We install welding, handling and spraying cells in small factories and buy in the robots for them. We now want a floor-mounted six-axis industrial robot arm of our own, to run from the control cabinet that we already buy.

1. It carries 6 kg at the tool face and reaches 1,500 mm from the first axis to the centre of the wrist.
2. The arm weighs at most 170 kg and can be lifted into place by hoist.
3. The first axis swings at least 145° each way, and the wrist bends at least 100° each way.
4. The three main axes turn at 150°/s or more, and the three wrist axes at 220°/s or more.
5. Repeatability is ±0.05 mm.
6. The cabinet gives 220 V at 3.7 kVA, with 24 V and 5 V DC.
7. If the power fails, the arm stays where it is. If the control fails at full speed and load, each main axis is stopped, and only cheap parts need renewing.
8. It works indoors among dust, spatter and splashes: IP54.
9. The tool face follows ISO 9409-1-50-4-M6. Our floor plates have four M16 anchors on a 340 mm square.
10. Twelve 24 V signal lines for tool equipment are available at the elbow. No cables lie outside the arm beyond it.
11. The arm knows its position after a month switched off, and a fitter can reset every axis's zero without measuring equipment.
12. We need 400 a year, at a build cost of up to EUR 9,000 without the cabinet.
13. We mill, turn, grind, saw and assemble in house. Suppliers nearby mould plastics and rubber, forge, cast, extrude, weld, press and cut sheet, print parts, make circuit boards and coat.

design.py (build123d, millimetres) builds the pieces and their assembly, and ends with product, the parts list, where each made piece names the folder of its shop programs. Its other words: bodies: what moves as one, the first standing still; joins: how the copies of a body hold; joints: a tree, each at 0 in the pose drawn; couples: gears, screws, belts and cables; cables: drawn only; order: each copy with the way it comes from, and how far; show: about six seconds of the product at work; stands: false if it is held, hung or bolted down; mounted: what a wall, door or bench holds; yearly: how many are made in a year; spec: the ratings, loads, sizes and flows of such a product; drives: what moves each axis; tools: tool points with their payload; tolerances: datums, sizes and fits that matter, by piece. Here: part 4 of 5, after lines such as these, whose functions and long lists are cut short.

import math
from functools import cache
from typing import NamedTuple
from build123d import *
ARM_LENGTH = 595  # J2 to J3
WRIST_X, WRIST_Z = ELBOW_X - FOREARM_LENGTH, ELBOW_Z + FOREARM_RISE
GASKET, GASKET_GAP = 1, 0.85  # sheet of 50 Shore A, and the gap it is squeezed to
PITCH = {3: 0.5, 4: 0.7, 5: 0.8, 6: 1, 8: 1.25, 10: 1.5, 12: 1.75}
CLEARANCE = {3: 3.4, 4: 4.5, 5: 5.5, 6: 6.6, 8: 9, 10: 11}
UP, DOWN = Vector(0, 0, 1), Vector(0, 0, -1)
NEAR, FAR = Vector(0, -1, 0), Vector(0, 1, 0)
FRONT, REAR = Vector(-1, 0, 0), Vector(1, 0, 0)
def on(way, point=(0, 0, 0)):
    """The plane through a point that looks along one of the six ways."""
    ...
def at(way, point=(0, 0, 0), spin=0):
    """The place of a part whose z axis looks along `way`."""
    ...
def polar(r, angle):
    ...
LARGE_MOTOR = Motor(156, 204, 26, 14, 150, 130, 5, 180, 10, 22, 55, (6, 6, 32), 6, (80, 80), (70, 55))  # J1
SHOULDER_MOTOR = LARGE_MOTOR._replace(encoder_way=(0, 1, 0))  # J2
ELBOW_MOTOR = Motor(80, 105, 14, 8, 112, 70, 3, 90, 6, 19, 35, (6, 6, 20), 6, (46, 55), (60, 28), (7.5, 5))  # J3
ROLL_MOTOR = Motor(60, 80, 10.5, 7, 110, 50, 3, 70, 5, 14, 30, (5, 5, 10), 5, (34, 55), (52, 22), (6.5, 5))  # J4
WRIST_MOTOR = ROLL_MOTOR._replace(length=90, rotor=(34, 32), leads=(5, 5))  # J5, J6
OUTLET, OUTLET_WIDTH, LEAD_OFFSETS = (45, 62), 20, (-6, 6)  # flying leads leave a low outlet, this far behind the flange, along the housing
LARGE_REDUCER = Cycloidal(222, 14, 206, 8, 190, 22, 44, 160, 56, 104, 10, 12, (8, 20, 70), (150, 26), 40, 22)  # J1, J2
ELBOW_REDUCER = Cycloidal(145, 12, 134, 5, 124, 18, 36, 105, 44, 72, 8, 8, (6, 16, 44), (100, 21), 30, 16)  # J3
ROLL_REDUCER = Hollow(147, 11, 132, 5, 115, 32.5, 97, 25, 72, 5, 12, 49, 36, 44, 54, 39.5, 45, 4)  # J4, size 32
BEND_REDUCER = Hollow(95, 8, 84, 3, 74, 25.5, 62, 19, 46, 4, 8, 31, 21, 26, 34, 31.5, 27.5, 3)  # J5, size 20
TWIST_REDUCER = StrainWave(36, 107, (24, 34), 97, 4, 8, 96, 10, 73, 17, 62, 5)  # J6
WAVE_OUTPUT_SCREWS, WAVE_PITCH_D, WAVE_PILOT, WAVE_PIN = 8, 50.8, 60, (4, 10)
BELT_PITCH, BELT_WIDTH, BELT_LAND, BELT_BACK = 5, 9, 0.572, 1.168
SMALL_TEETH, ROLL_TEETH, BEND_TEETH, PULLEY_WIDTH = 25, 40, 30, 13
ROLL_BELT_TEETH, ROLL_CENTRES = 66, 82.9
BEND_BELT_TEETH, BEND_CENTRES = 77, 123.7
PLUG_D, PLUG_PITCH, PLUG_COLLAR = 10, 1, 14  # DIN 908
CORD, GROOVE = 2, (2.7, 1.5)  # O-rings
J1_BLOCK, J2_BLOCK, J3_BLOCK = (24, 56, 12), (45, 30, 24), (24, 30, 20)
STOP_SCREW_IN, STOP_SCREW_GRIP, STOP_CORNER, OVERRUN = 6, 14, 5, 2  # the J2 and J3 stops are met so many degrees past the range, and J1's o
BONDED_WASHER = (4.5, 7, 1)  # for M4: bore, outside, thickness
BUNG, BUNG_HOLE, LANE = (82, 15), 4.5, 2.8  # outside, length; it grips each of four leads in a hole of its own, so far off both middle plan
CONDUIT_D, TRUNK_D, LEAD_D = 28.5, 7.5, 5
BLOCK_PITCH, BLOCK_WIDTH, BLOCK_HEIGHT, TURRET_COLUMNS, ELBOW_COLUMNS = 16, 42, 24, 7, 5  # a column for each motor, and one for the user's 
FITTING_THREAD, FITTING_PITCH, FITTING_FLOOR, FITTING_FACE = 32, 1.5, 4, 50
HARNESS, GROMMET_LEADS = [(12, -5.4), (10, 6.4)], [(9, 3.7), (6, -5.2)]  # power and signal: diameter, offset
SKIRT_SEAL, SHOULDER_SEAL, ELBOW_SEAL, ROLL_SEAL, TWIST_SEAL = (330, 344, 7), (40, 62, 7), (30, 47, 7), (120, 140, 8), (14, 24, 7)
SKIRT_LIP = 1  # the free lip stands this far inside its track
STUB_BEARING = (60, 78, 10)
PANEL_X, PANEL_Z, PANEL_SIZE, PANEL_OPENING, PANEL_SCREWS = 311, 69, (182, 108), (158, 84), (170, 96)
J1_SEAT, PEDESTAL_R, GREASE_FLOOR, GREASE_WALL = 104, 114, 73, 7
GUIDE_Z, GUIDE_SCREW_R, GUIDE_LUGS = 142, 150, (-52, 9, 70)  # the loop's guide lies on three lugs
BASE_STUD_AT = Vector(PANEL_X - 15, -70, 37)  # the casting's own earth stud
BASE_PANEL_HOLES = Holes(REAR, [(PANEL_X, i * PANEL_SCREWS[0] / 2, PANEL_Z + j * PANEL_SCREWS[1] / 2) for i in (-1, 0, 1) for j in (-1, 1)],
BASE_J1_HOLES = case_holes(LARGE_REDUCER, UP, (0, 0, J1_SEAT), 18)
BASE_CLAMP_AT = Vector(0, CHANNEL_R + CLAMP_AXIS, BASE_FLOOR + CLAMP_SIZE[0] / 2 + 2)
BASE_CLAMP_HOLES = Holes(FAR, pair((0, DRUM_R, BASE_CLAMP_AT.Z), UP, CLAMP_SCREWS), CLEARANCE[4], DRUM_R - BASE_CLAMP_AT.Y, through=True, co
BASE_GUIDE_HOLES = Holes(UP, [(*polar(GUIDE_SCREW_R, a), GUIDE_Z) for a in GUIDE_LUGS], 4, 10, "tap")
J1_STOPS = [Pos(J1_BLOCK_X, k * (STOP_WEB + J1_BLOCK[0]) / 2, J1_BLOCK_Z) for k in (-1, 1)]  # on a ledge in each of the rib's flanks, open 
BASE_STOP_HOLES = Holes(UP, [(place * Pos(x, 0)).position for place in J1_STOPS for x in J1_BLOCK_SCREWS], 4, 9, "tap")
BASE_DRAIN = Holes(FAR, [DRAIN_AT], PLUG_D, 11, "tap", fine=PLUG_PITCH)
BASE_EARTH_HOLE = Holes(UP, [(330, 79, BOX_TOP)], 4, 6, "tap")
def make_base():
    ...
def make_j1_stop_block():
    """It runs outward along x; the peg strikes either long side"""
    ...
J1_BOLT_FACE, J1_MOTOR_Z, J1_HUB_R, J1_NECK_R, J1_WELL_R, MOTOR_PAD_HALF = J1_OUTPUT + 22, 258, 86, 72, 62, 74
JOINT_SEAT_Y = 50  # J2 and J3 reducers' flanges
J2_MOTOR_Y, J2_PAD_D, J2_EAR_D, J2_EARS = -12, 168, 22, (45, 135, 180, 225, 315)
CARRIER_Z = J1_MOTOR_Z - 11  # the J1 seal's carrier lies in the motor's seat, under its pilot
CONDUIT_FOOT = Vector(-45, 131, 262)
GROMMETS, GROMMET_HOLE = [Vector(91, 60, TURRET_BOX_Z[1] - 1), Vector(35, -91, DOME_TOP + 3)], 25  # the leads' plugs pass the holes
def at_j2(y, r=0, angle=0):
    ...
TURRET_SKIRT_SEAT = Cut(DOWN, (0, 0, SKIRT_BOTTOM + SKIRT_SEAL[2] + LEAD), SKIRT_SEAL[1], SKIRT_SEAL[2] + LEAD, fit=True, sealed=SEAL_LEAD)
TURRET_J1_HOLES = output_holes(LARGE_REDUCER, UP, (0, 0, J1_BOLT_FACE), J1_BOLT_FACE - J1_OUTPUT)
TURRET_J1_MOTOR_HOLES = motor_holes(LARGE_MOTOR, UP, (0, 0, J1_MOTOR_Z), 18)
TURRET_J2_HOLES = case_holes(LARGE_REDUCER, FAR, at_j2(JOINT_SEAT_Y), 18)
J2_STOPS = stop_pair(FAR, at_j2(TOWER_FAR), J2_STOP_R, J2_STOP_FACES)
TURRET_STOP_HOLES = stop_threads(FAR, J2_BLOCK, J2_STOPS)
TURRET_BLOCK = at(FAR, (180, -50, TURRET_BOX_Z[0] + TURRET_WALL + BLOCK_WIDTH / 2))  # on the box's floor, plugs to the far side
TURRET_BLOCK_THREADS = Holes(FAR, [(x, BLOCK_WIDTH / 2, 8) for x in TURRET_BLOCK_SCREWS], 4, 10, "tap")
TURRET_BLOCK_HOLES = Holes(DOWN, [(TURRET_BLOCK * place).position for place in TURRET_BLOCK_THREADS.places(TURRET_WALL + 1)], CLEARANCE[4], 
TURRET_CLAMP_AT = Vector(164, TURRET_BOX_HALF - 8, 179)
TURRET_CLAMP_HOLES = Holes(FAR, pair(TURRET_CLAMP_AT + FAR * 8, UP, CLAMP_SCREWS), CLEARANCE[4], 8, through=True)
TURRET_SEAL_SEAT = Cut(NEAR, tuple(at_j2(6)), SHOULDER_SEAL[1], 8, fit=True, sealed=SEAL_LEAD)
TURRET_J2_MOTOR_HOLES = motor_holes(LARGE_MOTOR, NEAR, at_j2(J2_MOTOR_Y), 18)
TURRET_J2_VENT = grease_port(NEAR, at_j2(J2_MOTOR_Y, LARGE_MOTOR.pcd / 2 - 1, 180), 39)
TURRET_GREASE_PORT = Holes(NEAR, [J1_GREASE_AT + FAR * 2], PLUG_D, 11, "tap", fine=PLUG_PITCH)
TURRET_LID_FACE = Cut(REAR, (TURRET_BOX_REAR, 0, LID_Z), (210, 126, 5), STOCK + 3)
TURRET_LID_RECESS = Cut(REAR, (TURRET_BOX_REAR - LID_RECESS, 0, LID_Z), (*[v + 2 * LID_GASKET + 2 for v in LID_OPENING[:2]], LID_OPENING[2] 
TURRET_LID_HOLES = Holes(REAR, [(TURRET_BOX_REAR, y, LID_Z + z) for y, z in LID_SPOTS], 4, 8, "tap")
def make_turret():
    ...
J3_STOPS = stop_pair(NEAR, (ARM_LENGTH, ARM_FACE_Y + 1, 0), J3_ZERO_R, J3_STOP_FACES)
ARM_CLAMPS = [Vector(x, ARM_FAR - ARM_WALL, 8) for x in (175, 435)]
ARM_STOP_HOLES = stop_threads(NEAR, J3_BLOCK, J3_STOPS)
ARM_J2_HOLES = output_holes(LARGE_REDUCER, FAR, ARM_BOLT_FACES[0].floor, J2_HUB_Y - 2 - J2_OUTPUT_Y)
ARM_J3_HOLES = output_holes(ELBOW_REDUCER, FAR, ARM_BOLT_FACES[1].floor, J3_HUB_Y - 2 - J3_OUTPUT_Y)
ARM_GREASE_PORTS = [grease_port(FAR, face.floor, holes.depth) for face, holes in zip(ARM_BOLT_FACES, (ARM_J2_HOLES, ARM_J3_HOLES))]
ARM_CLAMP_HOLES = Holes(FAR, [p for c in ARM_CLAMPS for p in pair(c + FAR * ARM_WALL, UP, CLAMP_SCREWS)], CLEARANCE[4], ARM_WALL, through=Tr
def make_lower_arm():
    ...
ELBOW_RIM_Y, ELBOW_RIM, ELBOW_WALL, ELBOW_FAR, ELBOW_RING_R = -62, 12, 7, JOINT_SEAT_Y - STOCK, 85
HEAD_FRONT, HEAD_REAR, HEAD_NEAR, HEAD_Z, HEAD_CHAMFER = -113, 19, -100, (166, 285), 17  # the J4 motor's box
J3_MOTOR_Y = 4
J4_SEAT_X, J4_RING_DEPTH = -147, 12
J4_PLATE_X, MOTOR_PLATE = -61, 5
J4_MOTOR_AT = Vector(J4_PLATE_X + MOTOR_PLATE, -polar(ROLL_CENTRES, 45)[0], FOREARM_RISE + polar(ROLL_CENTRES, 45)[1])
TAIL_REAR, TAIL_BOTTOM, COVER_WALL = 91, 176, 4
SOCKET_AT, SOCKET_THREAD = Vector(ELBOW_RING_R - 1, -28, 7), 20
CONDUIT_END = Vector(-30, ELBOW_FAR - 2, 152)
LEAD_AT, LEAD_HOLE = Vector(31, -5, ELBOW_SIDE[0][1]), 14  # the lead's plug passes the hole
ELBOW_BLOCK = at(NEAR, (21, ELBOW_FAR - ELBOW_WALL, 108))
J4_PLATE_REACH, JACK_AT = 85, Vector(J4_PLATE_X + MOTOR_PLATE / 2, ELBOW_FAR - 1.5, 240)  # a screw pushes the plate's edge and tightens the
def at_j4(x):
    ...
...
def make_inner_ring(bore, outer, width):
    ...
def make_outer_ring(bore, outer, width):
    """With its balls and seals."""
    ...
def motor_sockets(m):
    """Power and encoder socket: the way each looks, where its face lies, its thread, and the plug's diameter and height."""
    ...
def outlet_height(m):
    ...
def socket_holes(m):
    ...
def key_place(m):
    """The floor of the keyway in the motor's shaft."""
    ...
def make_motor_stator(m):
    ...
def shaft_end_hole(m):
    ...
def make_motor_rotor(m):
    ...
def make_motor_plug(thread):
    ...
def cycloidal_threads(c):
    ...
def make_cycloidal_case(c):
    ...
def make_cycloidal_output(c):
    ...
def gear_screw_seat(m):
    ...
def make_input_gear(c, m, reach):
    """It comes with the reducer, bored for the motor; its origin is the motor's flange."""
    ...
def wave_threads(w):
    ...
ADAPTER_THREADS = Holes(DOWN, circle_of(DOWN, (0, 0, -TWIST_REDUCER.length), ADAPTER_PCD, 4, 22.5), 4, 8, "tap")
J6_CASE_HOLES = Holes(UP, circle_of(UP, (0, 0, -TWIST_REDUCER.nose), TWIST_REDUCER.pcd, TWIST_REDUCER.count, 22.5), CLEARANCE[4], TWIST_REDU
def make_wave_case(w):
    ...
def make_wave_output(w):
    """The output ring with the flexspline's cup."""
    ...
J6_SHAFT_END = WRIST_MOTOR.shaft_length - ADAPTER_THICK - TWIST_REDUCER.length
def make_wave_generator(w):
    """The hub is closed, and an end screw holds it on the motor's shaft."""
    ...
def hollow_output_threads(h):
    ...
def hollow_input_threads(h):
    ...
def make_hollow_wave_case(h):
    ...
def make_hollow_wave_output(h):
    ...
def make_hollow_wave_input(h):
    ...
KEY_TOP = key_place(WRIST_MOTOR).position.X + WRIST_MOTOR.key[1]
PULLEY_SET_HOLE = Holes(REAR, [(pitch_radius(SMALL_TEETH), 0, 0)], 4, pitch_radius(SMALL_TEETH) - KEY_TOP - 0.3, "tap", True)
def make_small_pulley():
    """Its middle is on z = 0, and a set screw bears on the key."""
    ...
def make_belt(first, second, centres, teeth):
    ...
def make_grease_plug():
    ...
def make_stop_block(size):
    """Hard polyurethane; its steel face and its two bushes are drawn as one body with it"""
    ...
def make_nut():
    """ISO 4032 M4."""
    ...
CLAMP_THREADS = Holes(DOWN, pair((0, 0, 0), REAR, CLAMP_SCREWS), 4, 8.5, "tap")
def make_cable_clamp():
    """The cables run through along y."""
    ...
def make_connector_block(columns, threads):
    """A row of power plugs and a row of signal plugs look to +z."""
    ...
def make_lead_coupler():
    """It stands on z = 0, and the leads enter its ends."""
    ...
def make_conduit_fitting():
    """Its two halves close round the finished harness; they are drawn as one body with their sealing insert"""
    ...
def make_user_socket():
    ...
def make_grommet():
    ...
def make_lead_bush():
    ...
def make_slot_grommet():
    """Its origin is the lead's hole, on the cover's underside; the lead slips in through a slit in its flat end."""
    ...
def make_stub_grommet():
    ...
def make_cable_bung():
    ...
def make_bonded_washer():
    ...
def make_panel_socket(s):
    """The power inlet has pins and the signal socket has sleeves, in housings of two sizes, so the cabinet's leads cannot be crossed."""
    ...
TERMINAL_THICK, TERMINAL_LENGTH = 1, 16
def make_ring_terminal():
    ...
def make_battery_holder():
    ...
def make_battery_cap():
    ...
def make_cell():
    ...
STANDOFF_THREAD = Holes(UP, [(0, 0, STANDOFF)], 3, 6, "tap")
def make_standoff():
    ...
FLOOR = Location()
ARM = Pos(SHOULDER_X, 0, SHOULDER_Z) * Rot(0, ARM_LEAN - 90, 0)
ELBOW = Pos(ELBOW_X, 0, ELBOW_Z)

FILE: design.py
WRIST = Pos(WRIST_X, 0, WRIST_Z)
PANEL = at(REAR, (PANEL_X + GASKET_GAP, 0, PANEL_Z))
BOARD, EARTH_STUD = PANEL * at(DOWN, (*BOARD_AT, -STANDOFF)), PANEL * at(DOWN, Vector(PANEL_EARTH_HOLE.mouths[0]) + DOWN * PANEL_THICK, -55)
BASE_STUD = at(REAR, BASE_STUD_AT, 90)
J1_UNIT, J1_MOTOR = at(UP, (0, 0, J1_SEAT)), at(DOWN, (0, 0, J1_MOTOR_Z))
J2_UNIT, J2_MOTOR = at(FAR, at_j2(JOINT_SEAT_Y)), at(FAR, at_j2(J2_MOTOR_Y), -90)
J3_UNIT, J3_MOTOR = ELBOW * at(FAR, (0, JOINT_SEAT_Y, 0)), ELBOW * at(FAR, (0, J3_MOTOR_Y, 0), -90)
J4_UNIT, J4_MOTOR = ELBOW * at(FRONT, at_j4(J4_SEAT_X)), ELBOW * at(FRONT, J4_MOTOR_AT)
J5_UNIT, J5_MOTOR = WRIST * at(FAR, (0, J5_SEAT_Y, 0)), WRIST * at(NEAR, (BEND_CENTRES, J5_MOTOR_Y, 0))
J6_UNIT, J6_MOTOR = WRIST * at(DOWN, (0, 0, J6_OUTPUT_Z)), WRIST * at(DOWN, (0, 0, J6_SEAT_Z + ADAPTER_THICK), -90)
HUB = J4_UNIT * Pos(0, 0, ROLL_REDUCER.output)
J4_PULLEY, J5_PULLEY = ELBOW * at(REAR, at_j4(J4_INPUT_X)), WRIST * at(NEAR, (0, J5_INPUT_Y, 0))
STUB = WRIST * at(FAR, WRIST_STUB_FACE.floor)
ADAPTER = WRIST * at(UP, (0, 0, J6_SEAT_Z))
CARRIER = Pos(0, 0, CARRIER_Z)
FITTINGS = at(UP, CONDUIT_FOOT, 90), ELBOW * at(FAR, CONDUIT_END, -60)
LARGE_REACH = JOINT_SEAT_Y - J2_MOTOR_Y + LARGE_REDUCER.output - 10
ELBOW_REACH = JOINT_SEAT_Y - J3_MOTOR_Y + ELBOW_REDUCER.output - 10
BUNG_X = 198  # grips the wrist's leads where their twist ends
GEAR_SCREW, RING_SUNK = 30, GROOVE[1] / 2

# Screws and plugs are set with medium thread lock, which also seals the tapped holes that run through; those on turning shafts have a locking patch.
# The wrist's metal joints and the cycloidal outputs take a bead of flange sealant round their screws, and the reducers their grease; neither is drawn
# The outputs' screws are of class 12.9 and bear on bare iron. At 38 kN twelve M10 grip 3560 N m, and at 24 kN eight M8 grip 1040 N m;
# the drives' peaks are 1700 and 410 N m, and the rotors put 2500 (J1), 2100 (J2) and 520 N m (J3) through them in a crash.
PLACES, JOINS = {}, []
BODIES = {body: [] for body in ("base", "turret", "lower arm", "elbow", "forearm", "wrist", "flange", *[f"J{n} rotor" for n in range(1, 7)], "J4 input", "J5 input")}


def fit(name, body, *places):
    """Enters copies of a piece on a body, and gives their names."""
    first = len(PLACES.setdefault(name, [])) + 1
    PLACES[name] += places
    copies = [f"{name}-{first + k}" for k in range(len(places))]
    BODIES[body] += copies
    return copies


def looks(place, way=UP):
    return (place * Pos(way)).position - place.position


def move(copies, way, travel):
    return {"put": copies, "from": [round(v, 4) for v in way], "travel": travel}


def put(name, body, places, travel=0, way=None, pressed_in=None, join="press"):
    """A step: the copies come from where their z axis looks, unless another way is given."""
    places = places if isinstance(places, list) else [places]
    copies = fit(name, body, *places)
    if pressed_in:
        JOINS.extend([copy, pressed_in, join] for copy in copies)
    return move(copies, way or looks(places[0]), travel) if travel else {"put": copies}


def screws(length, body, frame, holes, lift=0, turned_round=False, name="Screw", room=10):
    """Cap screws on a pattern of tapped or clearance holes."""
    d = holes.d if holes.kind == "tap" else next(k for k in CLEARANCE if CLEARANCE[k] == holes.d)
    if turned_round:
        places = [place * Rot(180, 0, 0) for place in holes.places(-holes.depth)]
    else:
        places = holes.places(lift - (holes.counterbore[1] if holes.counterbore else 0))
    return put(f"{name} M{d}x{length}", body, [frame * place for place in places], length + room)


def sealed_screws(length, body, frame, holes, room=10):
    """M4 cap screws on bonded washers, where their holes lead to the electrics."""
    seats = holes.places(-holes.counterbore[1] if holes.counterbore else 0)
    return [put("Bonded washer M4", body, [frame * place for place in seats], room), screws(length, body, frame, holes, BONDED_WASHER[2], room=room)]


def group(name, *steps):
    return {"group": name, "steps": list(steps)}


def plug(body, frame, port):
    return put("Grease plug", body, frame * port.places()[0], 20)


def motor_steps(joint, name, m, body, place, spin=0, before_key=()):
    """A motor with its key."""
    rotor = place * Rot(0, 0, spin)
    return [{"put": fit(f"{name} stator", body, place) + fit(f"{name} rotor", f"{joint} rotor", rotor)}, *before_key,
            put("Key {}x{}x{}".format(*m.key), f"{joint} rotor", rotor * key_place(m), 15)]


def plug_steps(m, body, place):
    return [put(f"Motor plug M{thread}", body, place * at(way, p), 15) for way, p, thread, _, _ in motor_sockets(m)]


def geared_motor(joint, name, m, gear, body, place):
    return group(f"{joint} motor", *motor_steps(joint, name, m, body, place), *plug_steps(m, body, place),
                 put(gear, f"{joint} rotor", place, m.shaft_length + 5),
                 put(f"Thread-locked screw M{m.end_screw}x{GEAR_SCREW}", f"{joint} rotor", place * Pos(0, 0, gear_screw_seat(m)), 80),
                 put(f"O-ring {m.pilot + 3}x{CORD}", body, place * Pos(0, 0, -RING_SUNK), 130))


def cycloidal_unit(joint, name, c, case_body, case, output_body, output):
    unit = fit(f"{name} case", case_body, case) + fit(f"{name} output", output_body, output)
    d, length, radius = c.dowel
    return group(f"{joint} reducer", {"put": unit},
                 {"put": fit(f"O-ring {c.body - 3}x{CORD}", case_body, case * Pos(0, 0, -c.back / 2)), "in_place": "opened"},  # stretched over the pilot
                 put(f"O-ring {c.output_d - 8}x{CORD}", output_body, output * Pos(0, 0, c.output - RING_SUNK), 10),
                 put(f"Diamond pin {d}x{length}", output_body, output * Pos(radius, 0, c.output - length / 2), length, pressed_in=unit[1]))


def hollow_unit(joint, place, case_body, output_body, pulley, holes, length):
    """A hollow strain wave unit with its pulley."""
    shaft = f"{joint} input"
    return group(f"{joint} reducer",
                 {"put": fit(f"{joint} reducer case", case_body, place) + fit(f"{joint} reducer output", output_body, place) + fit(f"{joint} reducer input", shaft, place)},
                 put(f"{joint} pulley", shaft, pulley, 10),
                 screws(length, shaft, pulley, holes, name="Thread-locked screw", room=30))


def pulley_steps(body, place):
    return [put("Small pulley", body, place, 25), put("Set screw M4x6", body, place * at(REAR, (KEY_TOP + 6, 0, 0)), 20)]


def bearing(name, place, inner_body, shaft, outer_body, travel, way=None):
    """It is pressed on its shaft by the inner ring; the outer ring later slides into its seat."""
    rings = fit(f"{name} inner ring", inner_body, place) + fit(f"{name} outer ring", outer_body, place)
    JOINS.append([rings[0], shaft, "press"])
    return move(rings, way or looks(place), travel)


def stop_steps(joint, body, frame, places, threads):
    return [put(f"{joint} stop block", body, [frame * place for place in places], 35), screws(20, body, frame, threads, STOP_SCREW_GRIP, room=20)]

BASE_STEPS = [
    put("Base", "base", FLOOR),
    plug("base", FLOOR, BASE_DRAIN),
    put("Cable clamp", "base", at(NEAR, BASE_CLAMP_AT, 90)) | {"path": [[0, -2, 0], [0, 0, 150]]},
    *sealed_screws(20, "base", FLOOR, BASE_CLAMP_HOLES),
    put("J1 stop block", "base", J1_STOPS, 35),
    screws(20, "base", FLOOR, BASE_STOP_HOLES, J1_BLOCK[2], room=20),
    put("Ring terminal", "base", BASE_STUD, 50),
    put("Earth screw M4x5", "base", BASE_STUD * Pos(0, 0, TERMINAL_THICK), 50),
    group("connector plate",
          put("Connector plate", "base", PANEL),
          *[put(name, "base", PANEL * Pos(s.x, 0, PANEL_THICK), 30) for name, s in zip(("Power socket", "Signal socket"), SOCKETS)],
          screws(8, "base", PANEL, PANEL_SOCKET_HOLES, SOCKET_FLANGE, room=30),
          put("Battery holder", "base", PANEL * at(UP, (*HOLDER_AT, PANEL_THICK), 90), 60),
          screws(6, "base", PANEL, PANEL_HOLDER_HOLES, 3),
          put("Ring terminal", "base", EARTH_STUD, 10),
          put("Earth screw M4x5", "base", EARTH_STUD * Pos(0, 0, TERMINAL_THICK), 15),
          put("Standoff", "base", [PANEL * at(DOWN, (*p, 0)) for p in corners_of(BOARD_AT, BOARD_SCREWS)], 10),
          put("Battery board", "base", BOARD, 50),
          put("Screw M3x6", "base", [PANEL * at(DOWN, (*p, -STANDOFF - BOARD_THICK)) for p in corners_of(BOARD_AT, BOARD_SCREWS)], 15)),
    put("Connector plate gasket", "base", PANEL * Pos(0, 0, -GASKET_GAP), 40),
    move(["@connector plate"], REAR, 90),
    screws(12, "base", FLOOR, BASE_PANEL_HOLES, GASKET_GAP + PANEL_THICK, room=30),
    put("Backup cell", "base", PANEL * Pos(*HOLDER_AT, PANEL_THICK - 48.5), 80),
    put("Battery cap", "base", PANEL * Pos(*HOLDER_AT, PANEL_THICK), 30),
    screws(5, "base", FLOOR, BASE_EARTH_HOLE),  # takes the site's bonding lead
    cycloidal_unit("J1", "Large reducer", LARGE_REDUCER, "base", J1_UNIT, "turret", J1_UNIT),
    move(["@J1 reducer"], UP, 90),
    screws(30, "base", FLOOR, BASE_J1_HOLES, LARGE_REDUCER.flange, room=35),
    put("J1 cable guide", "base", Pos(0, 0, GUIDE_Z), 40),
    put("Sunk screw M4x16", "base", BASE_GUIDE_HOLES.places(GUIDE_THICK - 0.02), 30)]

TURRET_STEPS = [
    group("turret",
          put("Turret", "turret", FLOOR),
          put("Cable clamp", "turret", at(NEAR, TURRET_CLAMP_AT, 90), 0) | {"path": [[0, -20, 15], [100, 0, 0]]},
          *sealed_screws(16, "turret", FLOOR, TURRET_CLAMP_HOLES),
          put("Turret connector block", "turret", TURRET_BLOCK) | {"path": [[0, 0, 15], [140, 0, 0]]},
          *sealed_screws(16, "turret", FLOOR, TURRET_BLOCK_HOLES),
          put("Grommet", "turret", [at(UP, p, spin) for p, spin in zip(GROMMETS, (0, 90))], 15, pressed_in="Turret-1"),
          put("Conduit fitting", "turret", FITTINGS[0], 20),
          *stop_steps("J2", "turret", FLOOR, J2_STOPS, TURRET_STOP_HOLES),
          plug("turret", FLOOR, TURRET_GREASE_PORT),
          plug("turret", FLOOR, TURRET_J2_VENT),
          put("Skirt seal", "turret", at(UP, TURRET_SKIRT_SEAT.floor) * Pos(0, 0, -SKIRT_SEAL[2]), 20, DOWN, "Turret-1"),
          put("Shoulder seal", "turret", at(FAR, TURRET_SEAL_SEAT.floor) * Pos(0, 0, -SHOULDER_SEAL[2]), 70, NEAR, "Turret-1")),
    move(["@turret"], UP, 60),
    screws(40, "turret", FLOOR, TURRET_J1_HOLES, room=85),
    group("J1 seal",
          put("J1 seal carrier", "turret", CARRIER),
          put("Shoulder seal", "turret", CARRIER * at(DOWN, (0, 0, CARRIER_SEAT)), 15, pressed_in="J1 seal carrier-1"),
          {"put": fit(f"O-ring {LARGE_MOTOR.pilot - 3}x{CORD}", "turret", CARRIER * Pos(0, 0, CARRIER_LAND + GROOVE[0] / 2)), "in_place": "opened"}),  # stretched over the land
    move(["@J1 seal"], UP, 190),
    geared_motor("J1", "Large motor", LARGE_MOTOR, "Large input gear", "turret", J1_MOTOR),
    move(["@J1 motor"], UP, 280),
    screws(30, "turret", FLOOR, TURRET_J1_MOTOR_HOLES, LARGE_MOTOR.flange, room=160),
    cycloidal_unit("J2", "Large reducer", LARGE_REDUCER, "turret", J2_UNIT, "lower arm", ARM * at(FAR, (0, JOINT_SEAT_Y, 0))),
    move(["@J2 reducer"], FAR, 60),
    screws(30, "turret", FLOOR, TURRET_J2_HOLES, LARGE_REDUCER.flange, room=45),
    geared_motor("J2", "Shoulder motor", SHOULDER_MOTOR, "Large input gear", "turret", J2_MOTOR),
    move(["@J2 motor"], NEAR, 240),
    screws(30, "turret", FLOOR, TURRET_J2_MOTOR_HOLES, LARGE_MOTOR.flange, room=160),
    put("Turret lid gasket", "turret", at(REAR, TURRET_LID_RECESS.floor), 10),
    put("Turret box lid", "turret", at(REAR, TURRET_LID_FACE.floor), 10),
    put("Sunk screw M4x10", "turret", TURRET_LID_HOLES.places(LID_THICK - 0.02), 20)]

ARM_STEPS = [
    group("lower arm",
          put("Lower arm", "lower arm", ARM),
          *stop_steps("J3", "lower arm", ARM, J3_STOPS, ARM_STOP_HOLES),
          *[put("Cable clamp", "lower arm", ARM * at(NEAR, p, 90), 110, looks(ARM, way)) for p, way in zip(ARM_CLAMPS, (FRONT, REAR))],
          screws(12, "lower arm", ARM, ARM_CLAMP_HOLES),
          *[plug("lower arm", ARM, port) for port in ARM_GREASE_PORTS]),
    move(["@lower arm"], FAR, 110),
    screws(35, "lower arm", ARM, ARM_J2_HOLES)]

J4_PLATE = ELBOW * at(REAR, J4_MOTOR_AT + FRONT * MOTOR_PLATE)
PULLEY_ON_SHAFT = Pos(0, 0, WRIST_MOTOR.shaft_length - PULLEY_WIDTH / 2)
ELBOW_STEPS = [
    cycloidal_unit("J3", "Elbow reducer", ELBOW_REDUCER, "elbow", J3_UNIT, "lower arm", ARM * at(FAR, (ARM_LENGTH, JOINT_SEAT_Y, 0))),
    geared_motor("J3", "Elbow motor", ELBOW_MOTOR, "Elbow input gear", "elbow", J3_MOTOR),
    hollow_unit("J4", J4_UNIT, "elbow", "forearm", J4_PULLEY, J4_PULLEY_HOLES, 10),
    group("J4 seal ring",
          put("J4 seal ring", "elbow", ELBOW * at(FRONT, ELBOW_RING_SEAT.floor)),
          put("Roll seal", "elbow", ELBOW * at(REAR, ELBOW_RING_SEAT.floor) * Pos(0, 0, -ROLL_SEAL[2] - 1), 15, pressed_in="J4 seal ring-1")),
    group("J4 motor",
          *motor_steps("J4", "Roll motor", ROLL_MOTOR, "elbow", J4_MOTOR, -135),
          put("J4 motor plate", "elbow", J4_PLATE, 40, FRONT),
          screws(12, "elbow", J4_PLATE, PLATE_MOTOR_HOLES, ROLL_MOTOR.flange, room=120),
          *pulley_steps("J4 rotor", J4_MOTOR * Rot(0, 0, -135) * PULLEY_ON_SHAFT)),
    group("elbow",
          put("Elbow housing", "elbow", ELBOW),
          put("Elbow seal", "elbow", ELBOW * at(FAR, ELBOW_SEAL_SEAT.floor) * Pos(0, 0, -ELBOW_SEAL[2]), 90, NEAR, "Elbow housing-1"),
          put("Grease plug", "elbow", ELBOW * ELBOW_VENT.places()[0], 80),
          put("Elbow connector block", "elbow", ELBOW * ELBOW_BLOCK, 110),
          *sealed_screws(16, "elbow", ELBOW, ELBOW_BLOCK_HOLES),
          put("Conduit fitting", "elbow", FITTINGS[1], 20),
          put("User socket", "elbow", ELBOW * at(REAR, SOCKET_AT), 20),
          put("Lead bush", "elbow", ELBOW * at(UP, LEAD_AT), 10, pressed_in="Elbow housing-1"),
          move(["@J3 reducer"], FAR, 50),
          screws(25, "elbow", ELBOW, ELBOW_J3_HOLES, ELBOW_REDUCER.flange, room=35),
          move(["@J3 motor"], NEAR, 160),
          screws(20, "elbow", ELBOW, ELBOW_MOTOR_HOLES, ELBOW_MOTOR.flange, room=130),
          move(["@J4 reducer"], FRONT, 130),
          screws(25, "elbow", ELBOW, ELBOW_J4_HOLES, ROLL_REDUCER.flange, room=55),
          put("J4 hub", "forearm", HUB, 50),
          screws(16, "forearm", HUB, HUB_OUTPUT_HOLES, room=35),
          put("J4 cable sleeve", "forearm", HUB * Pos(0, 0, HUB_FLOOR), 140),
          screws(8, "forearm", HUB * Pos(0, 0, HUB_FLOOR), SLEEVE_HOLES, room=35),
          put("Dowel 6x16", "forearm", HUB * HUB_DOWEL.places(-HUB_DOWEL.depth)[0], 20, pressed_in="J4 hub-1"),
          move(["@J4 seal ring"], FRONT, 30),
          screws(20, "elbow", ELBOW, ELBOW_RING_HOLES, J4_RING_DEPTH),
          move(["@J4 motor"], REAR, 120),
          {"put": fit("J4 belt", "elbow", ELBOW * at(REAR, at_j4(J4_BELT_X), 135)), "in_place": "wound"},  # endless, laid on with the motor loose
          group("J4 jack screw",
                put("Screw M4x25", "elbow", ELBOW * at(FAR, (JACK_AT.X, J4_MOTOR_AT.Y + J4_PLATE_REACH + 25, JACK_AT.Z))),
                put("Nut M4", "elbow", ELBOW * at(FAR, JACK_AT), 25, NEAR)),
          move(["@J4 jack screw"], FAR, 25),
          screws(12, "elbow", ELBOW, ELBOW_PLATE_HOLES, MOTOR_PLATE, room=80)),
    move(["@elbow"], NEAR, 180),
    screws(30, "lower arm", ARM, ARM_J3_HOLES)]

FAR_SIDE = WRIST * Rot(180, 0, 0)
WRIST_STEPS = [
    group("J5 motor",
          *motor_steps("J5", "Wrist motor", WRIST_MOTOR, "forearm", J5_MOTOR, 180),
          put("J5 motor plate", "forearm", J5_MOTOR, 40),
          screws(12, "forearm", J5_MOTOR, PLATE_MOTOR_HOLES._replace(depth=MOTOR_PLATE + WRIST_MOTOR.flange), turned_round=True, room=100),
          *pulley_steps("J5 rotor", J5_MOTOR * Rot(0, 0, 180) * PULLEY_ON_SHAFT)),
    group("J6 adapter",
          put("J6 motor adapter", "wrist", ADAPTER),
          put("Twist seal", "wrist", ADAPTER * at(DOWN, (0, 0, ADAPTER_SEAT)), 15, pressed_in="J6 motor adapter-1")),
    group("J6 motor",
          *motor_steps("J6", "Wrist motor", WRIST_MOTOR, "wrist", J6_MOTOR, 90, [move(["@J6 adapter"], DOWN, 40)]),  # the lip passes the keyway on a fitting sleeve
          screws(16, "wrist", ADAPTER, ADAPTER_MOTOR_HOLES, WRIST_MOTOR.flange, room=100),
          put("J6 wave generator", "J6 rotor", J6_UNIT, 30),
          put("Thread-locked screw M5x12", "J6 rotor", J6_UNIT * Pos(0, 0, J6_SHAFT_END + 3), 20)),
    group("J6 unit",
          {"put": fit("J6 reducer case", "wrist", J6_UNIT) + fit("J6 reducer output", "flange", J6_UNIT)},
          move(["@J6 motor"], UP, 40),
          screws(16, "wrist", ADAPTER, ADAPTER_HOLES, room=110)),
    hollow_unit("J5", J5_UNIT, "forearm", "wrist", J5_PULLEY, J5_PULLEY_HOLES, 8),
    group("J5 stub",
          put("J5 stub", "wrist", STUB),
          bearing("Stub bearing", WRIST * at(FAR, (0, STUB_BEARING_Y, 0)), "wrist", "J5 stub-1", "forearm", 20)),
    group("forearm",
          put("Forearm", "forearm", WRIST),
          put("Cable bung", "forearm", WRIST * at(REAR, (BUNG_X, 0, 0)), ROOT_X - BUNG_X + 5, pressed_in="Forearm-1"),
          put("Wrist body", "wrist", WRIST, 130, FRONT),
          move(["@J5 reducer"], NEAR, 70),
          screws(14, "forearm", WRIST, FOREARM_J5_HOLES, BEND_REDUCER.flange, room=40),
          screws(12, "wrist", WRIST, WRIST_J5_HOLES, turned_round=True, room=140),
          move(["@J5 motor"], NEAR, 150),
          {"put": fit("J5 belt", "forearm", WRIST * at(NEAR, (0, J5_BELT_Y, 0))), "in_place": "wound"},  # endless, laid on with the motor loose
          screws(12, "forearm", WRIST, FOREARM_PLATE_HOLES, MOTOR_PLATE, room=30),
          move(["@J6 unit"], DOWN, 135),
          screws(16, "wrist", J6_UNIT, J6_CASE_HOLES, room=30),
          move(["@J5 stub"], FAR, 55),
          put("J5 bearing retainer", "wrist", STUB * Pos(0, 0, STUB_LENGTH), 30),
          screws(25, "wrist", WRIST, WRIST_STUB_HOLES, STUB_LENGTH + RETAINER_THICK, room=25),
          put("Stub grommet", "wrist", STUB, 55, pressed_in="J5 stub-1"),
          put("Lead coupler", "forearm", [WRIST * J5_COUPLER, WRIST * J6_COUPLER], 40),
          screws(8, "forearm", WRIST, FOREARM_COUPLER_HOLES, COUPLER_FOOT[1], room=30)),
    move(["@forearm"], FRONT, 20),
    *[put("Painted screw M6x30", "forearm", WRIST * Rot(22.5 + 45 * k, 0, 0) * at(FRONT, (ROOT_X - ROOT_THICK, 0, ROOT_PCD / 2)))
      | {"path": [[-33, 0, 0], tuple(looks(Rot(22.5 + 45 * k, 0, 0)) * 30)]} for k in range(len(FOREARM_ROOT_HOLES.mouths))],
    put("Diamond pin 4x10", "flange", J6_UNIT * Pos(FLANGE_DOWEL_HOLE.mouths[0] + DOWN * WAVE_PIN[1] / 2), 10, pressed_in="J6 reducer output-1"),
    put("Tool flange", "flange", J6_UNIT, 15),
    screws(12, "flange", J6_UNIT, FLANGE_HOLES, room=15)]

COVER_STEPS = [
    put("Wrist cap gasket", "wrist", WRIST * Pos(0, 0, WRIST_TOP), 20),
    put("Wrist cap", "wrist", WRIST, 20),
    screws(20, "wrist", WRIST, CAP_HOLES),
    *[step for frame in (WRIST, FAR_SIDE) for step in (
        put("Wrist cover gasket", "forearm", frame * at(NEAR, (0, -CHEEK_RIM_Y, 0)), 10),
        put("Wrist side cover", "forearm", frame, 10, looks(frame, NEAR)),
        screws(12, "forearm", frame, WRIST_COVER_HOLES))],
    put("Rear cover gasket", "elbow", ELBOW * at(REAR, (HEAD_REAR, 0, 0)), 70),
    group("rear cover",
          put("Elbow rear cover", "elbow", ELBOW),
          put("Slot grommet", "elbow", ELBOW * Pos(LEAD_AT.X, LEAD_AT.Y, TAIL_BOTTOM), 25, FRONT)),
    move(["@rear cover"], REAR, 70),
    screws(16, "elbow", ELBOW, TAIL_HOLES, turned_round=True, room=60),
    put("Side cover gasket", "elbow", ELBOW * at(NEAR, (0, ELBOW_RIM_Y, 0)), 85),
    put("Elbow side cover", "elbow", ELBOW, 85, NEAR),
    screws(12, "elbow", ELBOW, SIDE_COVER_HOLES, turned_round=True)]


def placed(piece, name):
    return [place * piece for place in PLACES[name]]


if __name__ == "__main__":
    assembly = Compound(children=[
        *placed(make_base(), "Base"),  # Base
        *placed(make_grease_plug(), "Grease plug"),  # Grease plug
        *placed(make_cable_clamp(), "Cable clamp"),  # Cable clamp
        *placed(make_ring_terminal(), "Ring terminal"),  # Ring terminal
        *placed(make_connector_plate(), "Connector plate"),  # Connector plate
        *placed(make_panel_socket(POWER_SOCKET), "Power socket"),  # Power socket
        *placed(make_panel_socket(SIGNAL_SOCKET), "Signal socket"),  # Signal socket
        *placed(make_battery_holder(), "Battery holder"),  # Battery holder
        *placed(make_standoff(), "Standoff"),  # Standoff
        *placed(make_battery_board(), "Battery board"),  # Battery board
        *placed(make_connector_plate_gasket(), "Connector plate gasket"),  # Connector plate gasket
        *placed(make_cell(), "Backup cell"),  # Backup cell
        *placed(make_battery_cap(), "Battery cap"),  # Battery cap
        *placed(make_cycloidal_case(LARGE_REDUCER), "Large reducer case"),  # Large reducer case
        *placed(make_cycloidal_output(LARGE_REDUCER), "Large reducer output"),  # Large reducer output
        *placed(make_turret(), "Turret"),  # Turret
        *placed(make_j1_cable_guide(), "J1 cable guide"),  # J1 cable guide
        *placed(make_j1_seal_carrier(), "J1 seal carrier"),  # J1 seal carrier
        *placed(make_j1_stop_block(), "J1 stop block"),  # J1 stop block
        *placed(make_stop_block(J2_BLOCK), "J2 stop block"),  # J2 stop block
        *placed(make_stop_block(J3_BLOCK), "J3 stop block"),  # J3 stop block
        *placed(make_connector_block(TURRET_COLUMNS, TURRET_BLOCK_THREADS), "Turret connector block"),  # Turret connector block
        *placed(make_connector_block(ELBOW_COLUMNS, ELBOW_BLOCK_THREADS), "Elbow connector block"),  # Elbow connector block
        *placed(make_grommet(), "Grommet"),  # Grommet
        *placed(make_conduit_fitting(), "Conduit fitting"),  # Conduit fitting
        *placed(make_lip_seal(SKIRT_SEAL[0] - 2 * SKIRT_LIP, *SKIRT_SEAL[1:]), "Skirt seal"),  # Skirt seal
        *placed(make_lip_seal(*SHOULDER_SEAL), "Shoulder seal"),  # Shoulder seal
        *placed(make_motor_stator(LARGE_MOTOR), "Large motor stator"),  # Large motor stator
        *placed(make_motor_rotor(LARGE_MOTOR), "Large motor rotor"),  # Large motor rotor
        *placed(make_motor_stator(SHOULDER_MOTOR), "Shoulder motor stator"),  # Shoulder motor stator
        *placed(make_motor_rotor(SHOULDER_MOTOR), "Shoulder motor rotor"),  # Shoulder motor rotor
        *placed(make_motor_plug(23), "Motor plug M23"),  # Motor plug M23
        *placed(make_motor_plug(17), "Motor plug M17"),  # Motor plug M17
        *placed(make_input_gear(LARGE_REDUCER, LARGE_MOTOR, LARGE_REACH), "Large input gear"),  # Large input gear
        *placed(make_turret_lid_gasket(), "Turret lid gasket"),  # Turret lid gasket
        *placed(make_turret_box_lid(), "Turret box lid"),  # Turret box lid
        *placed(make_lower_arm(), "Lower arm"),  # Lower arm
        *placed(make_cycloidal_case(ELBOW_REDUCER), "Elbow reducer case"),  # Elbow reducer case
        *placed(make_cycloidal_output(ELBOW_REDUCER), "Elbow reducer output"),  # Elbow reducer output
        *placed(make_motor_stator(ELBOW_MOTOR), "Elbow motor stator"),  # Elbow motor stator
        *placed(make_motor_rotor(ELBOW_MOTOR), "Elbow motor rotor"),  # Elbow motor rotor
        *placed(make_input_gear(ELBOW_REDUCER, ELBOW_MOTOR, ELBOW_REACH), "Elbow input gear"),  # Elbow input gear
        *placed(make_hollow_wave_case(ROLL_REDUCER), "J4 reducer case"),  # J4 reducer case
        *placed(make_hollow_wave_output(ROLL_REDUCER), "J4 reducer output"),  # J4 reducer output
        *placed(make_hollow_wave_input(ROLL_REDUCER), "J4 reducer input"),  # J4 reducer input
        *placed(make_j4_pulley(), "J4 pulley"),  # J4 pulley
        *placed(make_j4_seal_ring(), "J4 seal ring"),  # J4 seal ring
        *placed(make_lip_seal(*ROLL_SEAL), "Roll seal"),  # Roll seal
        *placed(make_motor_stator(ROLL_MOTOR), "Roll motor stator"),  # Roll motor stator
        *placed(make_motor_rotor(ROLL_MOTOR), "Roll motor rotor"),  # Roll motor rotor
        *placed(make_j4_motor_plate(), "J4 motor plate"),  # J4 motor plate
        *placed(make_small_pulley(), "Small pulley"),  # Small pulley
        *placed(make_elbow_housing(), "Elbow housing"),  # Elbow housing

        *placed(make_lip_seal(*ELBOW_SEAL), "Elbow seal"),  # Elbow seal
        *placed(make_user_socket(), "User socket"),  # User socket
        *placed(make_lead_bush(), "Lead bush"),  # Lead bush
        *placed(make_slot_grommet(), "Slot grommet"),  # Slot grommet
        *placed(make_stub_grommet(), "Stub grommet"),  # Stub grommet
        *placed(make_lead_coupler(), "Lead coupler"),  # Lead coupler
        *placed(make_j4_hub(), "J4 hub"),  # J4 hub
        *placed(make_j4_cable_sleeve(), "J4 cable sleeve"),  # J4 cable sleeve
        *placed(make_belt(ROLL_TEETH, SMALL_TEETH, ROLL_CENTRES, ROLL_BELT_TEETH), "J4 belt"),  # J4 belt
        *placed(make_motor_stator(WRIST_MOTOR), "Wrist motor stator"),  # Wrist motor stator
        *placed(make_motor_rotor(WRIST_MOTOR), "Wrist motor rotor"),  # Wrist motor rotor
        *placed(make_j5_motor_plate(), "J5 motor plate"),  # J5 motor plate
        *placed(make_j6_motor_adapter(), "J6 motor adapter"),  # J6 motor adapter
        *placed(make_lip_seal(*TWIST_SEAL), "Twist seal"),  # Twist seal
        *placed(make_wave_generator(TWIST_REDUCER), "J6 wave generator"),  # J6 wave generator
        *placed(make_wave_case(TWIST_REDUCER), "J6 reducer case"),  # J6 reducer case
        *placed(make_wave_output(TWIST_REDUCER), "J6 reducer output"),  # J6 reducer output
        *placed(make_forearm(), "Forearm"),  # Forearm
        *placed(make_cable_bung(), "Cable bung"),  # Cable bung
        *placed(make_wrist_body(), "Wrist body"),  # Wrist body
        *placed(make_hollow_wave_case(BEND_REDUCER), "J5 reducer case"),  # J5 reducer case
        *placed(make_hollow_wave_output(BEND_REDUCER), "J5 reducer output"),  # J5 reducer output
        *placed(make_hollow_wave_input(BEND_REDUCER), "J5 reducer input"),  # J5 reducer input
        *placed(make_j5_pulley(), "J5 pulley"),  # J5 pulley
        *placed(make_belt(BEND_TEETH, SMALL_TEETH, BEND_CENTRES, BEND_BELT_TEETH), "J5 belt"),  # J5 belt
        *placed(make_j5_stub(), "J5 stub"),  # J5 stub
        *placed(make_inner_ring(*STUB_BEARING), "Stub bearing inner ring"),  # Stub bearing inner ring
        *placed(make_outer_ring(*STUB_BEARING), "Stub bearing outer ring"),  # Stub bearing outer ring
        *placed(make_j5_bearing_retainer(), "J5 bearing retainer"),  # J5 bearing retainer
        *placed(make_tool_flange(), "Tool flange"),  # Tool flange
        *placed(make_wrist_cap_gasket(), "Wrist cap gasket"),  # Wrist cap gasket
        *placed(make_wrist_cap(), "Wrist cap"),  # Wrist cap
        *placed(make_wrist_cover_gasket(), "Wrist cover gasket"),  # Wrist cover gasket
        *placed(make_wrist_side_cover(), "Wrist side cover"),  # Wrist side cover
        *placed(make_side_cover_gasket(), "Side cover gasket"),  # Side cover gasket
        *placed(make_elbow_side_cover(), "Elbow side cover"),  # Elbow side cover
        *placed(make_rear_cover_gasket(), "Rear cover gasket"),  # Rear cover gasket
        *placed(make_elbow_rear_cover(), "Elbow rear cover"),  # Elbow rear cover
        *placed(make_bonded_washer(), "Bonded washer M4"),  # Bonded washer M4
        *placed(make_diamond_pin(4, 10), "Diamond pin 4x10"),  # Diamond pin 4x10
        *placed(make_diamond_pin(6, 16), "Diamond pin 6x16"),  # Diamond pin 6x16
        *placed(make_diamond_pin(8, 20), "Diamond pin 8x20"),  # Diamond pin 8x20
        *placed(make_dowel(6, 16), "Dowel 6x16"),  # Dowel 6x16
        *placed(make_screw(4, 5), "Earth screw M4x5"),  # Earth screw M4x5
        *placed(make_key(5, 5, 10), "Key 5x5x10"),  # Key 5x5x10
        *placed(make_key(6, 6, 20), "Key 6x6x20"),  # Key 6x6x20
        *placed(make_key(6, 6, 32), "Key 6x6x32"),  # Key 6x6x32
        *placed(make_nut(), "Nut M4"),  # Nut M4
        *placed(make_o_ring(73), "O-ring 73x2"),  # O-ring 73x2
        *placed(make_o_ring(97), "O-ring 97x2"),  # O-ring 97x2
        *placed(make_o_ring(121), "O-ring 121x2"),  # O-ring 121x2
        *placed(make_o_ring(127), "O-ring 127x2"),  # O-ring 127x2
        *placed(make_o_ring(133), "O-ring 133x2"),  # O-ring 133x2
        *placed(make_o_ring(152), "O-ring 152x2"),  # O-ring 152x2
        *placed(make_o_ring(187), "O-ring 187x2"),  # O-ring 187x2
        *placed(make_screw(6, 30), "Painted screw M6x30"),  # Painted screw M6x30
        *placed(make_screw(3, 6), "Screw M3x6"),  # Screw M3x6
        *placed(make_screw(3, 8), "Screw M3x8"),  # Screw M3x8
        *placed(make_screw(3, 12), "Screw M3x12"),  # Screw M3x12
        *placed(make_screw(3, 14), "Screw M3x14"),  # Screw M3x14
        *placed(make_screw(3, 20), "Screw M3x20"),  # Screw M3x20
        *placed(make_screw(4, 5), "Screw M4x5"),  # Screw M4x5
        *placed(make_screw(4, 8), "Screw M4x8"),  # Screw M4x8
        *placed(make_screw(4, 12), "Screw M4x12"),  # Screw M4x12
        *placed(make_screw(4, 16), "Screw M4x16"),  # Screw M4x16
        *placed(make_screw(4, 20), "Screw M4x20"),  # Screw M4x20
        *placed(make_screw(4, 25), "Screw M4x25"),  # Screw M4x25
        *placed(make_screw(5, 12), "Screw M5x12"),  # Screw M5x12
        *placed(make_screw(5, 16), "Screw M5x16"),  # Screw M5x16
        *placed(make_screw(5, 20), "Screw M5x20"),  # Screw M5x20
        *placed(make_screw(5, 25), "Screw M5x25"),  # Screw M5x25
        *placed(make_screw(6, 20), "Screw M6x20"),  # Screw M6x20
        *placed(make_screw(8, 30), "Screw M8x30"),  # Screw M8x30
        *placed(make_screw(10, 30), "Screw M10x30"),  # Screw M10x30
        *placed(make_screw(10, 35), "Screw M10x35"),  # Screw M10x35
        *placed(make_screw(10, 40), "Screw M10x40"),  # Screw M10x40
        *placed(make_set_screw(4, 6), "Set screw M4x6"),  # Set screw M4x6
        *placed(make_sunk_screw(4, 10), "Sunk screw M4x10"),  # Sunk screw M4x10
        *placed(make_sunk_screw(4, 16), "Sunk screw M4x16"),  # Sunk screw M4x16
        *placed(make_screw(3, 8), "Thread-locked screw M3x8"),  # Thread-locked screw M3x8
        *placed(make_screw(4, 10), "Thread-locked screw M4x10"),  # Thread-locked screw M4x10
        *placed(make_screw(5, 12), "Thread-locked screw M5x12"),  # Thread-locked screw M5x12
        *placed(make_screw(6, 30), "Thread-locked screw M6x30"),  # Thread-locked screw M6x30
    ])

# ---------------------------------------------------------------- product
ORANGE, BLACK, DARK_STEEL = "#ff5f14 paint", "#1c1c1e paint", "blackened steel"
DUCTILE, CAST_ALLOY, ALLOY, STEEL, SHEET, NBR = "ductile iron", "aluminium A356", "aluminium 6061-T6", "steel C45", "steel DC01", "rubber NBR"
MADE = {
    (DUCTILE, BLACK): ["Base"],  # it takes the blow on the J1 stop
    (DUCTILE, ORANGE): ["Turret", "Lower arm"],
    (CAST_ALLOY, ORANGE): ["Elbow housing", "Elbow side cover", "Elbow rear cover", "Forearm", "Wrist side cover", "Wrist body", "Wrist cap"],
    (ALLOY, ORANGE): ["J4 seal ring"],
    ("acetal (POM)", "black plastic"): ["J1 cable guide", "J4 cable sleeve"],
    ("PA6", "black plastic"): ["J1 stop block"],
    (ALLOY, "aluminium"): ["J1 seal carrier", "J4 pulley", "J5 pulley", "J6 motor adapter"],
    (STEEL, DARK_STEEL): ["J4 hub", "J5 stub", "Tool flange"],
    ("mild steel S235", BLACK): ["Connector plate"],
    (SHEET, ORANGE): ["Turret box lid"],
    ("mild steel S235", "zinc steel"): ["J4 motor plate", "J5 motor plate", "J5 bearing retainer"],
    (NBR, "black rubber"): ["Connector plate gasket", "Turret lid gasket", "Side cover gasket", "Rear cover gasket", "Wrist cover gasket", "Wrist cap gasket"],
    ("FR4", "green plastic"): ["Battery board"]}


def bought(name, material, finish, grams, threads=(), **more):
    return {"bought": name, "material": material, "finish": finish, "grams": grams, **({"threads": list(threads)} if threads else {}), **more}


def male(d, pitch, start, end):
    return [{"male": True, "d": d, "pitch": pitch, "from": (0, 0, start), "to": (0, 0, end)}]


def motor(name, m, rating, brake, stator_grams, rotor_grams):
    title = f"AC servo motor {m.frame} frame, 220 V, {rating}, with 24 V holding brake {brake} N m and 17-bit absolute encoder" + ", flying leads with keyed plugs" * bool(m.leads)
    return {f"{name} stator": bought(title, "aluminium", BLACK, stator_grams, [t for h in socket_holes(m) for t in h.threads()]),
            f"{name} rotor": bought(title, "steel", "steel", rotor_grams, shaft_end_hole(m).threads())}


def unit(title, finish, parts):
    return {name: bought(title, "steel", finish, grams, [t for h in holes for t in h.threads()]) for name, (grams, *holes) in parts.items()}


def named(start):
    return [(name, name.split()[-1]) for name in PLACES if name.startswith(start)]


PIECES = {
    **{name: {"folder": name.lower().replace(" ", "_"), "material": material, "finish": finish} for (material, finish), names in MADE.items() for name in names},
    # motors: the speeds are the highest; power is rated at 2400 rpm (J1, J2) and 3000 rpm
    **motor("Large motor", LARGE_MOTOR, "1.5 kW, 6 N m, 4000 rpm", 12, 8000, 3000),
    **motor("Shoulder motor", SHOULDER_MOTOR, "1.5 kW, 6 N m, 4000 rpm", 12, 8000, 3000),  # the same, with its encoder's socket a quarter turn round
    **motor("Elbow motor", ELBOW_MOTOR, "750 W, 2.4 N m, 5000 rpm", 3.2, 2700, 800),
    **motor("Roll motor", ROLL_MOTOR, "400 W, 1.27 N m, 5000 rpm", 1.5, 1350, 400),
    **motor("Wrist motor", WRIST_MOTOR, "200 W, 0.64 N m, 5000 rpm", 1.5, 1050, 280),
    **unit("cycloidal reducer with main bearings, size 80, 121 to 1, 784 N m", DARK_STEEL,
           {"Large reducer case": (4600,), "Large reducer output": (8000, cycloidal_threads(LARGE_REDUCER)), "Large input gear": (500,)}),
    **unit("cycloidal reducer with main bearings, size 20, 121 to 1, 167 N m", "steel",
           {"Elbow reducer case": (1800,), "Elbow reducer output": (2750, cycloidal_threads(ELBOW_REDUCER)), "Elbow input gear": (150,)}),
    **unit("strain wave reducer, hollow unit 32, 50 to 1, 76 N m, bore 36", "steel",
           {"J4 reducer case": (3060,), "J4 reducer output": (900, hollow_output_threads(ROLL_REDUCER)), "J4 reducer input": (400, hollow_input_threads(ROLL_REDUCER))}),
    **unit("strain wave reducer, hollow unit 20, 80 to 1, 34 N m, bore 21", "steel",
           {"J5 reducer case": (938,), "J5 reducer output": (276, hollow_output_threads(BEND_REDUCER)), "J5 reducer input": (120, hollow_input_threads(BEND_REDUCER))}),
    **unit("strain wave reducer, flanged cup unit 20 with crossed roller output, 50 to 1, 25 N m", DARK_STEEL,
           {"J6 reducer case": (1050, ADAPTER_THREADS), "J6 reducer output": (460, wave_threads(TWIST_REDUCER)), "J6 wave generator": (110,)}),
    **unit("thin section bearing 60 x 78 x 10, radial, greased and sealed on both sides (2RS), clearance C3, 11.4 kN", "steel", {"Stub bearing inner ring": (42.7,), "Stub bearing outer ring": (48.6,)}),
    **{name: bought("rotary shaft seal {} x {} x {}, type A, nbr".format(*size), "rubber", "black rubber", grams)
       for name, size, grams in (("Shoulder seal", SHOULDER_SEAL, 19), ("Elbow seal", ELBOW_SEAL, 11), ("Roll seal", ROLL_SEAL, 50), ("Twist seal", TWIST_SEAL, 3))},
    "Skirt seal": bought("thin-section radial dust seal {} x {} x {}, nbr".format(*SKIRT_SEAL), "rubber", "black rubber", 45),  # cut to size by the seal's maker
    **{name: bought(f"timing belt round-tooth 5 mm, 9 wide, endless, {teeth * BELT_PITCH} long, {teeth} teeth", "rubber", "black rubber", 12, flexible=True)
       for name, teeth in (("J4 belt", ROLL_BELT_TEETH), ("J5 belt", BEND_BELT_TEETH))},
    "Small pulley": bought("timing pulley HTD 5M, 25 teeth, 9 mm belt, bore 14, keyway", "aluminium", "aluminium", 33, PULLEY_SET_HOLE.threads()),
    "Grease plug": bought("screw plug DIN908 M10x1, steel, hexagon socket 5", "steel", ORANGE, 7.3, male(PLUG_D, PLUG_PITCH, -1.5, -8)),
    **{f"{joint} stop block": {"bought": "buffer block {} x {} x {}, polyurethane 55 Shore D, steel-faced, two bushed holes".format(*size), "material": "polyurethane", "finish": "#ff5f14 plastic"}
       for joint, size in (("J2", J2_BLOCK), ("J3", J3_BLOCK))},
    "Cable clamp": bought("cable and conduit clamp 28, with two M4 inserts", "PA6", "black plastic", 14, CLAMP_THREADS.threads()),  # foot, strap and liner as one body
    # the blocks with their plugs as one body
    **{f"{link} connector block": bought(f"connector block with strain relief, for {columns - 1} keyed power plugs of 6 poles, 5.7 mm pitch, 600 V 26 A, and {columns} keyed signal plugs of 12 poles, 3 mm pitch",
                                         "PA6", "grey plastic", 18 * columns, threads.threads())
       for link, columns, threads in (("Turret", TURRET_COLUMNS, TURRET_BLOCK_THREADS), ("Elbow", ELBOW_COLUMNS, ELBOW_BLOCK_THREADS))},
    "Lead coupler": bought("lead coupler with strain relief, for a keyed power plug of 6 poles, 250 V 8.5 A, and a keyed signal plug of 8 poles", "PA6", "grey plastic", 14),
    "Conduit fitting": bought("divisible conduit fitting M32 x 1.5 with split strain relief insert, IP66", "PA6", "black plastic", 28, male(FITTING_THREAD, FITTING_PITCH, 0, -11)),
    "User socket": bought("circular panel socket M20 x 1.5, 12 poles, 24 V 2 A", "PA6", "black plastic", 25, male(SOCKET_THREAD, FITTING_PITCH, 0, -10)),
    "Grommet": bought("split cable grommet 25, for two leads of 9 and 6", "rubber", "black rubber", 4.5),
    "Stub grommet": bought("split cable grommet 38, for two leads of 5", "rubber", "black rubber", 13),
    "Slot grommet": bought("slit slide-in cable grommet 10, for a lead of 5", "rubber", "black rubber", 1.5),
    "Lead bush": bought("split cable bush 14, for a lead of 5", "rubber", "black rubber", 0.7),
    "Cable bung": bought("split foam cable bung {} x {}, for four leads of 5".format(*BUNG), "foam", "black rubber", 9),
    # the sockets' own gaskets are not drawn
    "Power socket": bought("heavy-duty rectangular panel connector size 10B, male modules: 6 poles 40 A, 20 poles 16 A and earth, 500 V, IP65", "aluminium", "dark grey paint", 210),
    "Signal socket": bought("heavy-duty rectangular panel socket size 6B, female modules: 34 poles, 160 V 10 A, IP65", "aluminium", "dark grey paint", 170),
    "Battery holder": bought("panel holder for one AA cell, with two leads", "PA6", "black plastic", 13, [{"male": False, "d": 17, "pitch": 1, "from": (0, 0, 8), "to": (0, 0, 1)}]),
    "Battery cap": bought("contact cap of the AA cell holder, brass, insulated outside", "brass", "black plastic", 8, male(17, 1, 8, 1.8)),
    "Ring terminal": bought("crimp ring terminal M4, 2.5 mm2, for the earth wire", "copper", "zinc steel", 1),
    "Backup cell": {"bought": "CELL AA"},  # a 3.6 V lithium thionyl chloride cell of that size
    "Standoff": bought("male-female hexagon standoff M3 x 10 + 4, 5.5 across flats, brass", "brass", "brass", 2, male(3, PITCH[3], 0, -4) + STANDOFF_THREAD.threads()),
    **{f"Motor plug M{d}": bought(f"keyed screw-on motor plug M{d}, {rating}", "PA6", "black plastic", grams, male(d, 1, 0, -4))
       for d, rating, grams in ((23, "6 poles, 630 V 28 A", 45), (17, "9 poles, 60 V 3 A", 30))},
    **{name: {"bought": f"ISO4762 {size}", "finish": DARK_STEEL} for name, size in named("Screw") + named("Thread-locked screw")},
    **{name: {"bought": f"ISO4762 {size}", "finish": "zinc steel"} for name, size in named("Earth screw")},
    "Bonded washer M4": {"bought": "self-centring bonded sealing washer {} x {} x {}, steel with a rubber lip".format(*BONDED_WASHER), "material": "steel", "finish": "zinc steel"},
    **{name: {"bought": f"ISO10642 {size}", "finish": ORANGE} for name, size in named("Sunk screw")},
    **{name: {"bought": f"ISO4762 {size}", "finish": ORANGE} for name, size in named("Painted screw")},
    **{name: {"bought": f"ISO4026 {size}"} for name, size in named("Set screw")},
    "Nut M4": {"bought": "ISO4032 M4", "finish": DARK_STEEL},
    **{name: {"bought": f"ISO2338 {size}"} for name, size in named("Dowel")},
    **{name: {"bought": f"diamond locating pin {size.replace('x', ' x ')}, hardened steel", "material": "steel", "finish": "steel"} for name, size in named("Diamond pin")},
    **{name: {"bought": f"ORING {size}"} for name, size in named("O-ring")},
    **{name: {"bought": f"parallel key DIN6885 A {size.replace('x', ' x ')}, steel C45", "material": "steel", "finish": "steel"} for name, size in named("Key")}}


def hinge(name, carrier, moves, place, way=None, limits=None):
    joint = {"name": name, "type": "hinge", "on": carrier, "moves": moves, "at": tuple(place.position), "axis": [round(v, 4) for v in way or looks(place)]}
    return joint | ({"range": limits} if limits else {})


def reduced(follows, drive, ratio, *between):
    return {"follows": follows, "drive": drive, "ratio": ratio, "between": list(between), "unit": True}


def drive(joint, motor_name, copy, rated, peak, speed):
    return {"joint": joint, "by": [f"{motor_name} stator-{copy}", f"{motor_name} rotor-{copy}"], "rated": rated, "peak": peak, "speed": speed, "brake": True}


def in_line(first, *others):
    """H7 seats that are held to the first one and its face."""
    face, *skins = [tuple(on(c.way, c.floor).from_local_coords((c.size / 2 + out, 0, c.height * up))) for c, out, up in ((first, 3, 1), *[(c, 0, 0.5) for c in (first, *others)])]
    return {"general": "ISO 2768-mK", "datums": [face, skins[0]], "features": [{"at": p, "size": "H7", "position": 0.03} for p in skins]}


def run(body, frame, *corners):
    """Corners of a cable's way on one body; a fourth figure is the radius of a wide bend."""
    return [(body, (frame * Pos(*c[:3])).position, *c[3:]) for c in corners]


def beside(way, offset):
    """A way that runs beside another, from an offset at its start; wide bends keep their centres."""
    legs = [(b[1] - a[1]).normalized() for a, b in zip(way, way[1:])]
    lane = [(way[0][0], way[0][1] + Vector(offset), *way[0][2:])]
    for (body, corner, *radius), before, after in zip(way[1:], legs, legs[1:] + legs[-1:]):
        p = lane[-1][1] + before * ((corner - lane[-1][1]).dot(before + after) / before.dot(before + after))
        lane.append((body, p, *[r + (p - corner).dot((before - after).normalized()) * (before + after).length / 2 for r in radius]))
    return lane


def cable(d, way, finish="black rubber"):
    """Rounds each corner. A corner on two bodies is the free loop between them."""
    legs = [(b[1] - a[1]).normalized() for a, b in zip(way, way[1:])]
    stations = [(way[0][0], way[0][1], legs[0])]
    for (body, p, *radius), before, after in zip(way[1:], legs, legs[1:]):
        first, second = body if isinstance(body, tuple) else (body, body)
        lead = max([*radius, CABLE_BEND * d]) * math.tan(math.radians(before.get_angle(after)) / 2)
        stations += [(first, p - before * lead, before), (second, p + after * lead, after)]
    stations.append((way[-1][0], way[-1][1], legs[-1]))
    kept = [s for k, s in enumerate(stations) if k in (0, len(stations) - 1) or min((s[1] - t[1]).length for t in (stations[k - 1], stations[-1])) > d / 2]
    return {"d": d, "finish": finish, "through": [[body, [round(v, 2) for v in p], [round(v, 3) for v in along]] for body, p, along in kept]}


def motor_plug(m, place, k, body, lead, side=None):
    """The end of a lead at a motor's power (0) or encoder (1) plug: in line, or from the side of an angled one."""
    way, p, _, d, height = motor_sockets(m)[k]
    end = (place * Pos(p + way * height)).position if side is None else (place * Pos(p + way * height / 2)).position + side * (d / 2)
    return [(body, end + (side or looks(place, way)) * lead), (body, end)]


def flying_lead(m, place, k, body, out):
    """The end of a motor's own power (0) or encoder (1) lead: a corner so far out, and the outlet."""
    return run(body, place, *[(m.frame / 2 + outlet_height(m) / 2 + 0.2, LEAD_OFFSETS[k], -OUTLET[1] - along) for along in (out, 0)])


def coupler_plug(place, k, end, *outs):
    """Points straight out from a coupler's power (0) or signal (1) plug; its ends are -1 and 1."""
    return run("forearm", WRIST * place, *[(end * (COUPLER_SIZE[0] / 2 + out), 0, PLUG_LEVELS[k] - place.position.Y) for out in outs])


def block_plug(place, columns, column, row, *outs):
    """Points straight out from a block's plug; the rows are -1 and 1."""
    x, y = (column - (columns - 1) / 2) * BLOCK_PITCH, row * BLOCK_WIDTH / 4
    return [tuple((place * Pos(x, y, BLOCK_HEIGHT + out)).position) for out in outs]


def turret_plug(column, row, *outs):
    return run("turret", FLOOR, *block_plug(TURRET_BLOCK, TURRET_COLUMNS, column, row, *outs))


def elbow_plug(column, row, *outs):
    return run("elbow", ELBOW, *block_plug(ELBOW_BLOCK, ELBOW_COLUMNS, column, row, *outs))


def grommet_way(k, lead, *heights):
    x, y, _ = (PLACES["Grommet"][k] * Pos(GROMMET_LEADS[lead][1], 0)).position
    return [(x, y, z) for z in heights]


def channel(body, r, z, *angles):
    return run(body, FLOOR, *[(*polar(r / math.cos(math.radians(15)), a), z, r - 12) for a in angles])


# cable ways
CABLE_BEND = 3.3  # radius over diameter
POWER, SIGNAL = -1, 1  # the blocks' rows
SOCKET_BACKS = [(PANEL * Pos(s.x, 0, PANEL_THICK - SOCKET_BACK)).position for s in SOCKETS]
# Seven thin trunks of continuous-flex robot cable, good for bends of 7.5 diameters, lie loose in a greased nylon spiral guard that slides on floor and guide.
# The innermost rolls on 8 diameters. The guard is not drawn
TRUNK_LAYS = [(0, 0), *[polar(TRUNK_D + 0.2, a) for a in range(30, 360, 60)]]  # outward, upward
